**Open lattice core specimen for sandwich panels**

**Who needs it and why**
- A university materials laboratory studies light sandwich panels reinforced with natural fibre, and makes its own test specimens.
- It needs a series of small open lattice cores, without skins, to crush between flat plates.

**Volume and duty**
- 50 specimens a year.
- Each is crushed once, slowly, in dry air at room temperature. It has no moving parts and no second life.

**Goals and targets**
- Carry 4.7 kN, spread over the whole top by a flat plate.
- Weigh no more than 12 g.
- Stand no higher than 16 mm, so that a later panel with skins stays within 20 mm.
- Let a straight 8 mm tube pass through the core, parallel to either pair of sides. The later panels will carry cooling lines.
- Have at least one cell with neighbours on every side, so that the result says something about a large panel.
- Be reinforced with continuous natural fibre.
- Show voids when held against a light.

**What it must fit**
- Two plain, dry steel platens, 100 x 100 mm. The upper one sits on a ball seat.
- No pocket, glue or clamp may hold the specimen. It must stay on the platens as it is crushed.

**Who makes it**
- The laboratory's own small composites workshop.
- One technician and one heated press, which can be taken for one day per specimen.
- Sections without fibre don't fill reliably below 1.2 mm.

---

**What the crush asks**

The load is 4.7 kN, once, on a core that nothing holds sideways. Any sloping leg pushes its foot outward, and at the rim only friction and the leg's own stiffness resist. That case governs the design. The other hard limits are 12 g, 16 mm of height and an 8 mm tube in two directions.

**Decisions**

1. **Four-legged pyramids.** A honeycomb is closed sideways, and a corrugated sheet lets a tube through in one direction only. Three-legged cells are open, but need fibre in three directions. With four legs, the struts line up into two sets of straight bands along the diagonals, which cross at every peak and at all but the corner feet.

2. **Three by three cells.** This is the smallest square grid with a cell surrounded on four sides. Four by four on the same area has 64 struts of about 13.3 mm. At 9.8 mm² and 1.2 g/cm³ they weigh 10 g, and the extra nodes take the piece past 12 g. The chosen grid has 36 struts, 9 peaks and 16 feet. Peaks are 28.3 mm apart and the outline is 87 x 87 mm, so 6.5 mm of platen is left on each side for the feet to slide.

3. **Struts at 45 degrees, 14 mm high overall.** Peak and foot are 20 mm apart along a band.
   - Seen along a row, the opening under the peaks is 18.1 mm wide at the floor and 11 mm high, with sloping sides that would meet at 12.8 mm. The largest circle in it is 9.4 mm.
   - At 60 degrees with the same nodes, the feet move in to 15.1 mm and the circle shrinks to 7.1 mm. Keeping the 20 mm instead makes every node about 5 mm longer, as a flat that bends.
   - At 40 degrees on the same 20 mm, the flats become too short for a 6 mm wide roving to cross.

4. **Strut section 5.2 x 2 mm.** With R0.7 edges and three shallow flutes on the upper face, 9.8 mm² remains.
   - With the feet held, a strut carries 4700 / (36 x sin 45°) = 185 N, or 19 MPa.
   - Buckling, taken pin-ended and as soft as plain resin: π² x 3000 x 3.0 / 16.4² = 330 N.
   - A 2.5 mm strut would add about 1.8 g and break the mass limit.

5. **Bending at the rim decides where the fibre goes.** A corner foot with an even share carries 131 N and pushes outward with as much. Friction of 0.3 holds 39 N.
   - Where the peak's cap ends, the moment would be 131 x 10.4 − 39 x 10.6 = 950 N·mm. On a section modulus of 3.2 mm³ that is about 300 MPa.
   - The corner struts therefore yield, slide out and pass load inward. They must bend without snapping.
   - The fibre goes to the two faces. The outer 0.4 mm on each side holds 1 − 0.6³ = 78% of the section's second moment.

6. **Silk, not flax.** I estimate that the faces stretch 3 to 6% at full load, depending on friction. Flax is stiffer but breaks at roughly 2 to 3%. Silk stretches much further.
   - Each band has one unbroken 1250 tex roving below and one above. That is 0.93 mm² of fibre, about half of a strut's ply.
   - Interlocking strips cut from flat laminate would be easier to make, but their slots cut half of each band at every crossing.

7. **A clear, tough laminating epoxy.** I buy to at least 70 MPa, 3 GPa and 5% stretch. Mixed viscosity is at most 700 mPa·s so that it soaks the rovings, and pot life is at least 90 minutes so that one person can lay them. It has no filler, so that voids can be seen.

8. **A 1.2 mm resin core between the faces.** This is the least that the workshop fills reliably, and it leaves 0.4 mm for silk on each face of a 2 mm strut. In a crossing, two rovings lie on each face. A peak is therefore 1.2 + 4 x 0.45 = 3 mm thick, and a foot 1.2 + 4 x 0.3 = 2.4 mm.

9. **Flat peaks and soles, soft bends.** Outer bends have a 3 mm radius. A peak keeps a flat 6.7 mm long along each band, about 40 mm² in all, so its 522 N presses with 13 MPa. Edge feet end square with a small step. Corner feet are pads 6 mm wide with a round nose.

**Pressing silk and resin as one**

- One two-part mould is meant to serve 50 pieces a year, at one a day. Its lower half has ten crossing grooves and its upper half matches.
- No strut lies above another, so the halves open straight up and down.
- The rounded strut edges leave a 0.6 mm land where the mould parts. The flash forms there and can be sanded off.
- Both halves close to a stop, which sets the thickness.

**Bought in**

- Degummed silk roving: eight lengths of 50 mm, eight of 99 mm and four of 149 mm. Together they are 1.79 m and weigh 2.2 g.
- Epoxy: about 9.3 g a piece, with a small surplus for flash.

**Order of laying**

1. Dry, cut and weigh the silk. Coat the mould with release agent.
2. Mix the core's share of epoxy first, about 6.3 g, and let it thicken to a paste so that it stays on the slopes.
3. Roll about 3 g of fresh epoxy into the rovings.
4. Lay five rovings along one diagonal, then five across them.
5. Spread the paste before it gels.
6. Lay five more rovings along the first diagonal, then five across.
7. Close to the stop and cure. I start with 8 hours at 80 °C and 0.5 MPa, to be proven on the first pieces.
8. Cool, lift out evenly and sand off the flash. Wash the release agent off the soles, because friction there carries load.
9. Weigh it, hold it against a light and stand it on the platen.

Nothing moves and there are no cables. The cured body can't be taken apart or repaired.

**Check against the brief**

| Target | Verdict |
| --- | --- |
| 4.7 kN on bare platens | To be tested. I estimate collapse at 4.7 to 6.2 kN for friction of 0.2 to 0.3 |
| 12 g | Met: about 10.8 g by a full count of silk and resin, to be weighed |
| 16 mm high | Met: 14 mm |
| 8 mm tube, both directions | Met: 9.4 mm |
| A cell with neighbours on every side | Met: the centre cell |
| Continuous natural fibre | Met: 20 unbroken silk rovings |
| Voids visible | To be tested on the first pieces |
| Fits and stays on 100 mm platens | Met at rest: 87 mm. Under load, to be tested: I expect corner feet to slide 3 to 5 mm, with 9.2 mm free along the diagonal |
| 50 a year, one press | Not shown yet: 50 press days, if each piece takes only one. Heating and cooling come on top of the 8 hours and must be timed; if they overrun, the cure must be shortened |

**Weak spots**

- The load depends on friction. On oiled platens I expect collapse near 3.2 kN.
- At a friction of 0.2 there may be no margin at all. This stays open: the friction of washed soles on dry steel must be measured, on a flat sample of the same silk and resin, before the mould is cut. If it can be that low, the struts must grow thicker within the 1.2 g left.
- The bends yield before full load, so the piece keeps a set.
- A ply may peel at a bend, its resin may crack above 5% stretch, or the core may collapse to one side. Any of these could bring failure earlier than my estimate. Before the mould is cut, I must work out the peel and the sideways collapse, and find a resin that stretches past the 6% in decision 6.
- Fibre is only about 18% of the volume. It sits where bending needs it, but this is no high-fibre composite.

Also open, and a need still missed: at the tips of the outer feet the plain resin is thinner than the 1.2 mm that the workshop fills reliably, and may not fill completely. It is 0.6 mm at the step of the edge feet and about 1.0 mm at the noses of the corner feet. Before the mould is cut, these feet must keep their full 2.4 mm to the very end, which leaves 1.2 mm of resin between the silk plies. How the thicker ends join their struts in one closed solid has still to be worked out, so the model keeps the thinner tips.

design.py (build123d, millimetres) builds the pieces and their assembly, and ends with product, the parts list, where each made piece names the folder of its shop programs. Its other words: bodies: what moves as one, the first standing still; joins: how the copies of a body hold; order: each copy with the way it comes from, and how far; in_place: wound, tied or threaded where it sits; carries: the load of its use; yearly: how many are made in a year; spec: the ratings, loads, sizes and flows of such a product.

FILE: design.py
"""Pyramidal lattice core, 3 x 3 cells: a crush specimen for sandwich panels.

Continuous silk in epoxy, laid wet in a two-part mould and cured into one body. Nothing in it moves.
"""
import functools
import math

from build123d import *


# Lattice: two sets of zigzag bands run along the diagonals and cross at every peak and foot
CELLS = 3  # pyramids in a row
SPAN = 20  # from a peak to a foot, along a band
PITCH = SPAN * math.sqrt(2)  # from peak to peak, along a row
SIZE = 87  # the outer feet end just past their middles
HEIGHT = 14

# Strut: a flat band with all four edges rounded; the mould parts on the narrow land between them
STRUT_WIDTH = 5.2
STRUT_THICKNESS = 2
STRUT_ANGLE = 45
BEND_RADIUS = 3
EDGE_RADIUS = 0.7

# Flutes: the furrows between a strut's fibre bundles, which end short of the bends; alike on all struts
FLUTES = 3
FLUTE_PITCH = 1.2
FLUTE_RADIUS = 1.2
FLUTE_DEPTH = 0.1
FLUTE_LENGTH = 12
FLUTE_LEVEL = 7.4  # height of their middles

# Nodes: thicker than a strut, since two bands cross in them
PEAK_FLAT = 8.5  # between the lines of two opposite struts
PEAK_THICKNESS = 3
FOOT_THICKNESS = 2.4  # the soles are flat
NODE_BLEND = 1.2  # between neighbouring struts
CAP_PROUD = 0.25  # a peak's cap stands off its struts by this much
CAP_DEPTH = 2  # and ends this far below the top
CAP_RUNOUT = 0.7
CAP_RADIUS = 1
LEDGE_WIDTH = 0.5
LEDGE_HEIGHT = 1.2

# Corner feet: soft pads that swell out of their struts and close in a blunt, round nose
PAD_WIDTH = 6.4  # at the shoulders, before they are rounded
PAD_LENGTH = 6  # back from the corner of the square
PAD_FLARE_RADIUS = 6
SHOULDER_RADIUS = 2.5
NOSE_RADIUS = 1.6
TOE_LENGTH = 3  # the top curves down over this length
TOE_THICKNESS = 1.4  # at the corner of the square
TOE_RADIUS = 5

# Silk: each band has one unbroken roving on its underside and one on its top, where bending strains it most
# here the mould's least wall of resin lies between them
CORE = 1.2  # that resin: one even wall through the middle of struts and nodes
CORE_RADIUS = 2
ROVING_TEX = 1250  # grams a kilometre: half of a ply is fibre, and the rest is the resin that wets it
SPREAD = 6  # a roving's width in a node
UNDER, OVER = -1, 1
# The layers in the order of laying: direction, the face of the core that each lies on, and its place in a crossing
LAYERS = {"Bottom": (-45, UNDER, UNDER), "Lower": (45, UNDER, OVER), "Upper": (-45, OVER, UNDER), "Top": (45, OVER, OVER)}
RUNS = {"short": 1, "middle": 2, "long": 3}  # peaks that a run passes over
SILK_DENSITY = 1.35  # g/cm3

# Resin: one liquid soaks the rovings and forms the core
RESIN = "clear, unfilled two-part laminating epoxy (bisphenol A with a slow amine hardener)"
RESIN_DENSITY = 1.15  # g/cm3, cured
RESIN_AT_LEAST = {"strength_MPa": 70, "modulus_MPa": 3000, "elongation_percent": 5, "pot_life_minutes": 90}
RESIN_AT_MOST = {"mixed_viscosity_mPa_s": 700}

WINDOW = SPAN - STRUT_WIDTH
SLOPE = math.tan(math.radians(STRUT_ANGLE))
SINE = math.sin(math.radians(STRUT_ANGLE))
CROTCH = HEIGHT - PEAK_THICKNESS
PEAK_MIDDLE = HEIGHT - PEAK_THICKNESS / 2
FOOT_MIDDLE = FOOT_THICKNESS / 2
EDGE = CELLS * PITCH / 2  # from the middle to the outer rows of feet
CORNER_PEAK = (CELLS - 1) * SPAN  # from the middle to a corner peak
CORNER = SIZE / math.sqrt(2) - CORNER_PEAK  # from that peak to the corner of the square
RISE = HEIGHT - FOOT_THICKNESS
WAVE_LENGTH = 2 * (SPAN + RISE / SINE - RISE / SLOPE)  # of roving from foot to foot


def on_strut(z, proud=0):
    """The point at height z on a line that lies `proud` above a strut's upper face."""
    return (PEAK_FLAT / 2 + (HEIGHT - z) / SLOPE + proud / SINE, z)


def rounded_line(points, radius):
    """A line through the points, with its corners rounded."""
    with BuildLine() as line:
        FilletPolyline(*points, radius=radius)
    return line.line


def strut_profile(corner):
    """A strut from the side, from the middle of its peak to the middle of its foot, or to the end of a corner foot."""
    cap_end = HEIGHT - CAP_DEPTH
    cap = [(0, HEIGHT), on_strut(HEIGHT, CAP_PROUD), on_strut(cap_end, CAP_PROUD), on_strut(cap_end - CAP_RUNOUT)]
    foot = [(CORNER - TOE_LENGTH, FOOT_THICKNESS), (CORNER, TOE_THICKNESS)] if corner else [(SPAN, FOOT_THICKNESS)]
    radii = [BEND_RADIUS, CAP_RADIUS, CAP_RADIUS, BEND_RADIUS] + ([TOE_RADIUS] if corner else [])
    end = (foot[-1][0], 0)
    upper = rounded_line([*cap, on_strut(FOOT_THICKNESS), *foot], radii)
    lower = rounded_line([(0, CROTCH), on_strut(CROTCH, -STRUT_THICKNESS), on_strut(0, -STRUT_THICKNESS), end], BEND_RADIUS)
    with BuildSketch(Plane.XZ) as profile:
        with BuildLine():
            add([upper, lower])
            Line((0, HEIGHT), (0, CROTCH))
            Line(foot[-1], end)
        make_face()
    return profile.sketch


def strut_field():
    """The share of the plan that belongs to one strut: a square with a peak and a foot at opposite corners."""
    with BuildSketch() as field:
        with Locations((SPAN / 2, 0)):
            Rectangle(PITCH / 2, PITCH / 2, rotation=45)
    return field.sketch


def corner_pad():
    """The lower half of a corner strut from above, with its pad."""
    flank = [(SPAN / 2, STRUT_WIDTH / 2), (CORNER - PAD_LENGTH, STRUT_WIDTH / 2), (CORNER - PAD_WIDTH / 2, PAD_WIDTH / 2)]
    points = [*flank, (CORNER, 0), *((x, -y) for x, y in reversed(flank))]
    outline = rounded_line(points, [PAD_FLARE_RADIUS, SHOULDER_RADIUS, NOSE_RADIUS, SHOULDER_RADIUS, PAD_FLARE_RADIUS])
    with BuildSketch() as pad:
        with BuildLine():
            add(outline)
            Line(points[0], points[-1])
        make_face()
    return pad.sketch


def strut_plan(corner):
    """A strut from above: its field, less the windows on both sides."""
    field, pad = strut_field(), corner_pad()
    with BuildSketch() as plan:
        add(field)
        with Locations((SPAN / 2, SPAN / 2), (SPAN / 2, -SPAN / 2)):
            RectangleRounded(WINDOW, WINDOW, NODE_BLEND, mode=Mode.SUBTRACT)
        if corner:
            Rectangle(SPAN, SPAN, mode=Mode.INTERSECT)
            add(pad)
    return plan.sketch


def flute():
    """The room of one flute: a rod along X with round ends."""
    with BuildPart() as rod:
        with BuildSketch():
            SlotOverall(FLUTE_LENGTH, 2 * FLUTE_RADIUS)
            split(bisect_by=Plane.XZ)
        revolve(axis=Axis.X)
    return rod.part


def is_mitre(face):
    """True for the upright faces in which a strut meets its neighbours."""
    middle = face.center()
    return math.isclose(abs(middle.Y), min(middle.X, SPAN - middle.X), abs_tol=0.01)


@functools.cache
def strut(corner):
    """One strut along +X, with a quarter of its peak, and a quarter of its foot or a whole corner foot."""
    profile, plan, rod = strut_profile(corner), strut_plan(corner), flute()
    with BuildPart() as part:
        extrude(profile, amount=SPAN / 2, both=True)
        extrude(plan, amount=HEIGHT, dir=(0, 0, 1), mode=Mode.INTERSECT)

        # Soft edges where the sides meet the top and the underside
        flats = part.faces().filter_by(lambda face: abs(face.normal_at().Z) > 0.1)
        sides = (part.faces() - flats).filter_by(is_mitre, reverse=True)
        fillet([edge for edge in sides.edges() if edge in flats.edges()], EDGE_RADIUS)

        # Flutes along the upper face
        x, z = on_strut(FLUTE_LEVEL)
        with Locations(Location((x, 0, z), (0, STRUT_ANGLE, 0)) * Pos(Z=FLUTE_RADIUS - FLUTE_DEPTH)):
            with GridLocations(0, FLUTE_PITCH, 1, FLUTES):
                add(rod, mode=Mode.SUBTRACT)
    return part.part


def pyramid(plain, outer):
    """Four struts along the diagonals; the outer one points toward +X +Y."""
    with BuildPart() as part:
        with PolarLocations(0, 3, start_angle=135, angular_range=270):
            add(plain)
        add(outer, rotation=(0, 0, 45))
    return part.part


def panel(plain, corner):
    """Nine pyramids of these struts, which share their feet."""
    inner, outer = pyramid(plain, plain), pyramid(plain, corner)
    with BuildPart() as part:
        with Locations(Location(), *PolarLocations(PITCH, 4)):
            add(inner)
        with PolarLocations(CORNER_PEAK, 4, start_angle=45):
            add(outer, rotation=(0, 0, -45))

        # The edge feet run straight on from their middles, and end in a step
        ends = [face for axis in (Axis.X, Axis.Y) for face in part.faces().filter_by(axis)]
        extrude([face for face in ends if math.isclose(max(map(abs, face.center())), EDGE, abs_tol=0.01)], amount=SIZE / 2 - EDGE)
        with BuildSketch(Plane.XY.offset(LEDGE_HEIGHT)):
            with PolarLocations(SIZE / 2, 4):
                Rectangle(2 * LEDGE_WIDTH, (CELLS - 1) * PITCH)
        extrude(amount=HEIGHT, mode=Mode.SUBTRACT)
    return part.part


@functools.cache
def cured_body():
    """Silk and resin together, as they leave the mould."""
    return panel(strut(corner=False), strut(corner=True))


def silk_room(face, peaks):
    """All that lies under or over the core, along a band on X that zigzags over so many peaks."""
    high, low, sunk = PEAK_MIDDLE + face * CORE / 2, FOOT_MIDDLE + face * CORE / 2, (STRUT_THICKNESS - face * CORE) / 2
    near, far = on_strut(high, -sunk)[0], on_strut(low, -sunk)[0]
    end, outside = peaks * SPAN + SPREAD, HEIGHT / 2 + face * HEIGHT
    wave = [(-far, low), (-near, high), (near, high), (far, low)]
    waves = [((2 * peak + 1 - peaks) * SPAN + x, z) for peak in range(peaks) for x, z in wave]
    zigzag = rounded_line([(-end, low), *waves, (end, low)], CORE_RADIUS)
    with BuildPart() as room:
        with BuildSketch(Plane.XZ):
            with BuildLine():
                add(zigzag)
                Polyline((end, low), (end, outside), (-end, outside), (-end, low))
            make_face()
        extrude(amount=SPREAD / 2, both=True)
    return room.part


def strut_core(corner):
    """What the silk leaves of a strut."""
    whole, rooms = strut(corner=corner), [silk_room(face, 1) for face in (UNDER, OVER)]
    with BuildPart() as core:
        add(whole)
        add(rooms, mode=Mode.SUBTRACT)
    return core.part


def make_lattice():
    """The cured resin that joins all the rovings: the core of every strut and node."""
    return panel(strut_core(corner=False), strut_core(corner=True))


@functools.cache
def skin(face, peaks):
    """The silk under or over the core of one band, laid along X."""
    body, room = cured_body(), silk_room(face, peaks)
    with BuildPart() as part:
        add(room)
        with Locations((0, (peaks - CELLS) * SPAN)):
            add(body, rotation=(0, 0, 45), mode=Mode.INTERSECT)
    return part.part


@functools.cache
def silk_run(layer, run):
    """One roving, pressed to the form of the mould. In each crossing it leaves half of the skin to the other direction."""
    (_, face, place), peaks = LAYERS[layer], RUNS[run]
    whole = skin(face, peaks)
    feet = peaks + 1 if peaks < CELLS else peaks - 1  # nothing crosses in a corner foot
    with BuildPart() as roving:
        add(whole)
        for middle, thickness, count in ((PEAK_MIDDLE, PEAK_THICKNESS, peaks), (FOOT_MIDDLE, FOOT_THICKNESS, feet)):
            with BuildSketch(Plane.XY.offset(middle + face * (thickness + CORE) / 4)):
                with GridLocations(2 * SPAN, 0, count, 1):
                    Rectangle(SPREAD, 2 * SPREAD)
            extrude(amount=-place * CORE, mode=Mode.SUBTRACT)
    return roving.part


def run_places(layer, run):
    """Where a layer's runs of one length lie: the long one from corner to corner, the others on both sides of it."""
    aside = (CELLS - RUNS[run]) * SPAN
    return [Rot(Z=LAYERS[layer][0] + turn) * Pos(Y=aside) for turn in ((0, 180) if aside else (0,))]


def make_bottom_silk_short():
    return silk_run("Bottom", "short")


def make_bottom_silk_middle():
    return silk_run("Bottom", "middle")


def make_bottom_silk_long():
    return silk_run("Bottom", "long")


def make_lower_silk_short():
    return silk_run("Lower", "short")


def make_lower_silk_middle():
    return silk_run("Lower", "middle")


def make_lower_silk_long():
    return silk_run("Lower", "long")


def make_upper_silk_short():
    return silk_run("Upper", "short")


def make_upper_silk_middle():
    return silk_run("Upper", "middle")


def make_upper_silk_long():
    return silk_run("Upper", "long")


def make_top_silk_short():
    return silk_run("Top", "short")


def make_top_silk_middle():
    return silk_run("Top", "middle")


def make_top_silk_long():
    return silk_run("Top", "long")


if __name__ == "__main__":
    assembly = Compound(children=[
        Location() * make_lattice(),  # Lattice-1
        *[place * make_bottom_silk_short() for place in run_places("Bottom", "short")],  # Bottom silk short
        *[place * make_bottom_silk_middle() for place in run_places("Bottom", "middle")],  # Bottom silk middle
        *[place * make_bottom_silk_long() for place in run_places("Bottom", "long")],  # Bottom silk long
        *[place * make_lower_silk_short() for place in run_places("Lower", "short")],  # Lower silk short
        *[place * make_lower_silk_middle() for place in run_places("Lower", "middle")],  # Lower silk middle
        *[place * make_lower_silk_long() for place in run_places("Lower", "long")],  # Lower silk long
        *[place * make_upper_silk_short() for place in run_places("Upper", "short")],  # Upper silk short
        *[place * make_upper_silk_middle() for place in run_places("Upper", "middle")],  # Upper silk middle
        *[place * make_upper_silk_long() for place in run_places("Upper", "long")],  # Upper silk long
        *[place * make_top_silk_short() for place in run_places("Top", "short")],  # Top silk short
        *[place * make_top_silk_middle() for place in run_places("Top", "middle")],  # Top silk middle
        *[place * make_top_silk_long() for place in run_places("Top", "long")],  # Top silk long
    ])


def rovings(*faces):
    """The copies of silk on these faces of the core, in the order of laying."""
    layers = [layer for layer, (_, face, _) in LAYERS.items() if face in faces]
    return [f"{layer} silk {run}-{copy + 1}" for layer in layers for run in RUNS for copy in range(len(run_places(layer, run)))]


IVORY = "#e9e2cf plastic"  # silk and resin alike, once the one is soaked with the other

product = {
    "name": "Pyramidal lattice core specimen",
    "yearly": 50,
    "pieces": {
        "Lattice": {"folder": "lattice", "material": "epoxy", "finish": IVORY},
        # Domestic silk, bought on the reel. It is limp until the mould shapes it; its grams are those of the dry length
        **{
            f"{layer} silk {run}": {
                "bought": f"degummed silk roving {ROVING_TEX} tex, {peaks * WAVE_LENGTH:.0f} mm off the reel",
                "material": "fabric",
                "finish": IVORY,
                "grams": round(peaks * WAVE_LENGTH * ROVING_TEX / 1e6, 2),
            }
            for layer in LAYERS
            for run, peaks in RUNS.items()
        },
    },
    "bodies": {"lattice": ["Lattice-1", *rovings(UNDER, OVER)]},
    "joins": [["Lattice-1", roving, "overmould"] for roving in rovings(UNDER, OVER)],
    # All of this is done in the open mould, before the cure
    "order": [
        *({"put": [roving], "in_place": "wound"} for roving in rovings(UNDER)),
        {"put": ["Lattice-1"], "from": [0, 0, 1], "travel": 20},
        *({"put": [roving], "in_place": "wound"} for roving in rovings(OVER)),
    ],
    "carries": [{"on": ["Lattice-1"], "newtons": 4700}],
    "spec": {"size": [SIZE, SIZE, HEIGHT], "grams": 10.8},  # with the resin that soaks the silk
}
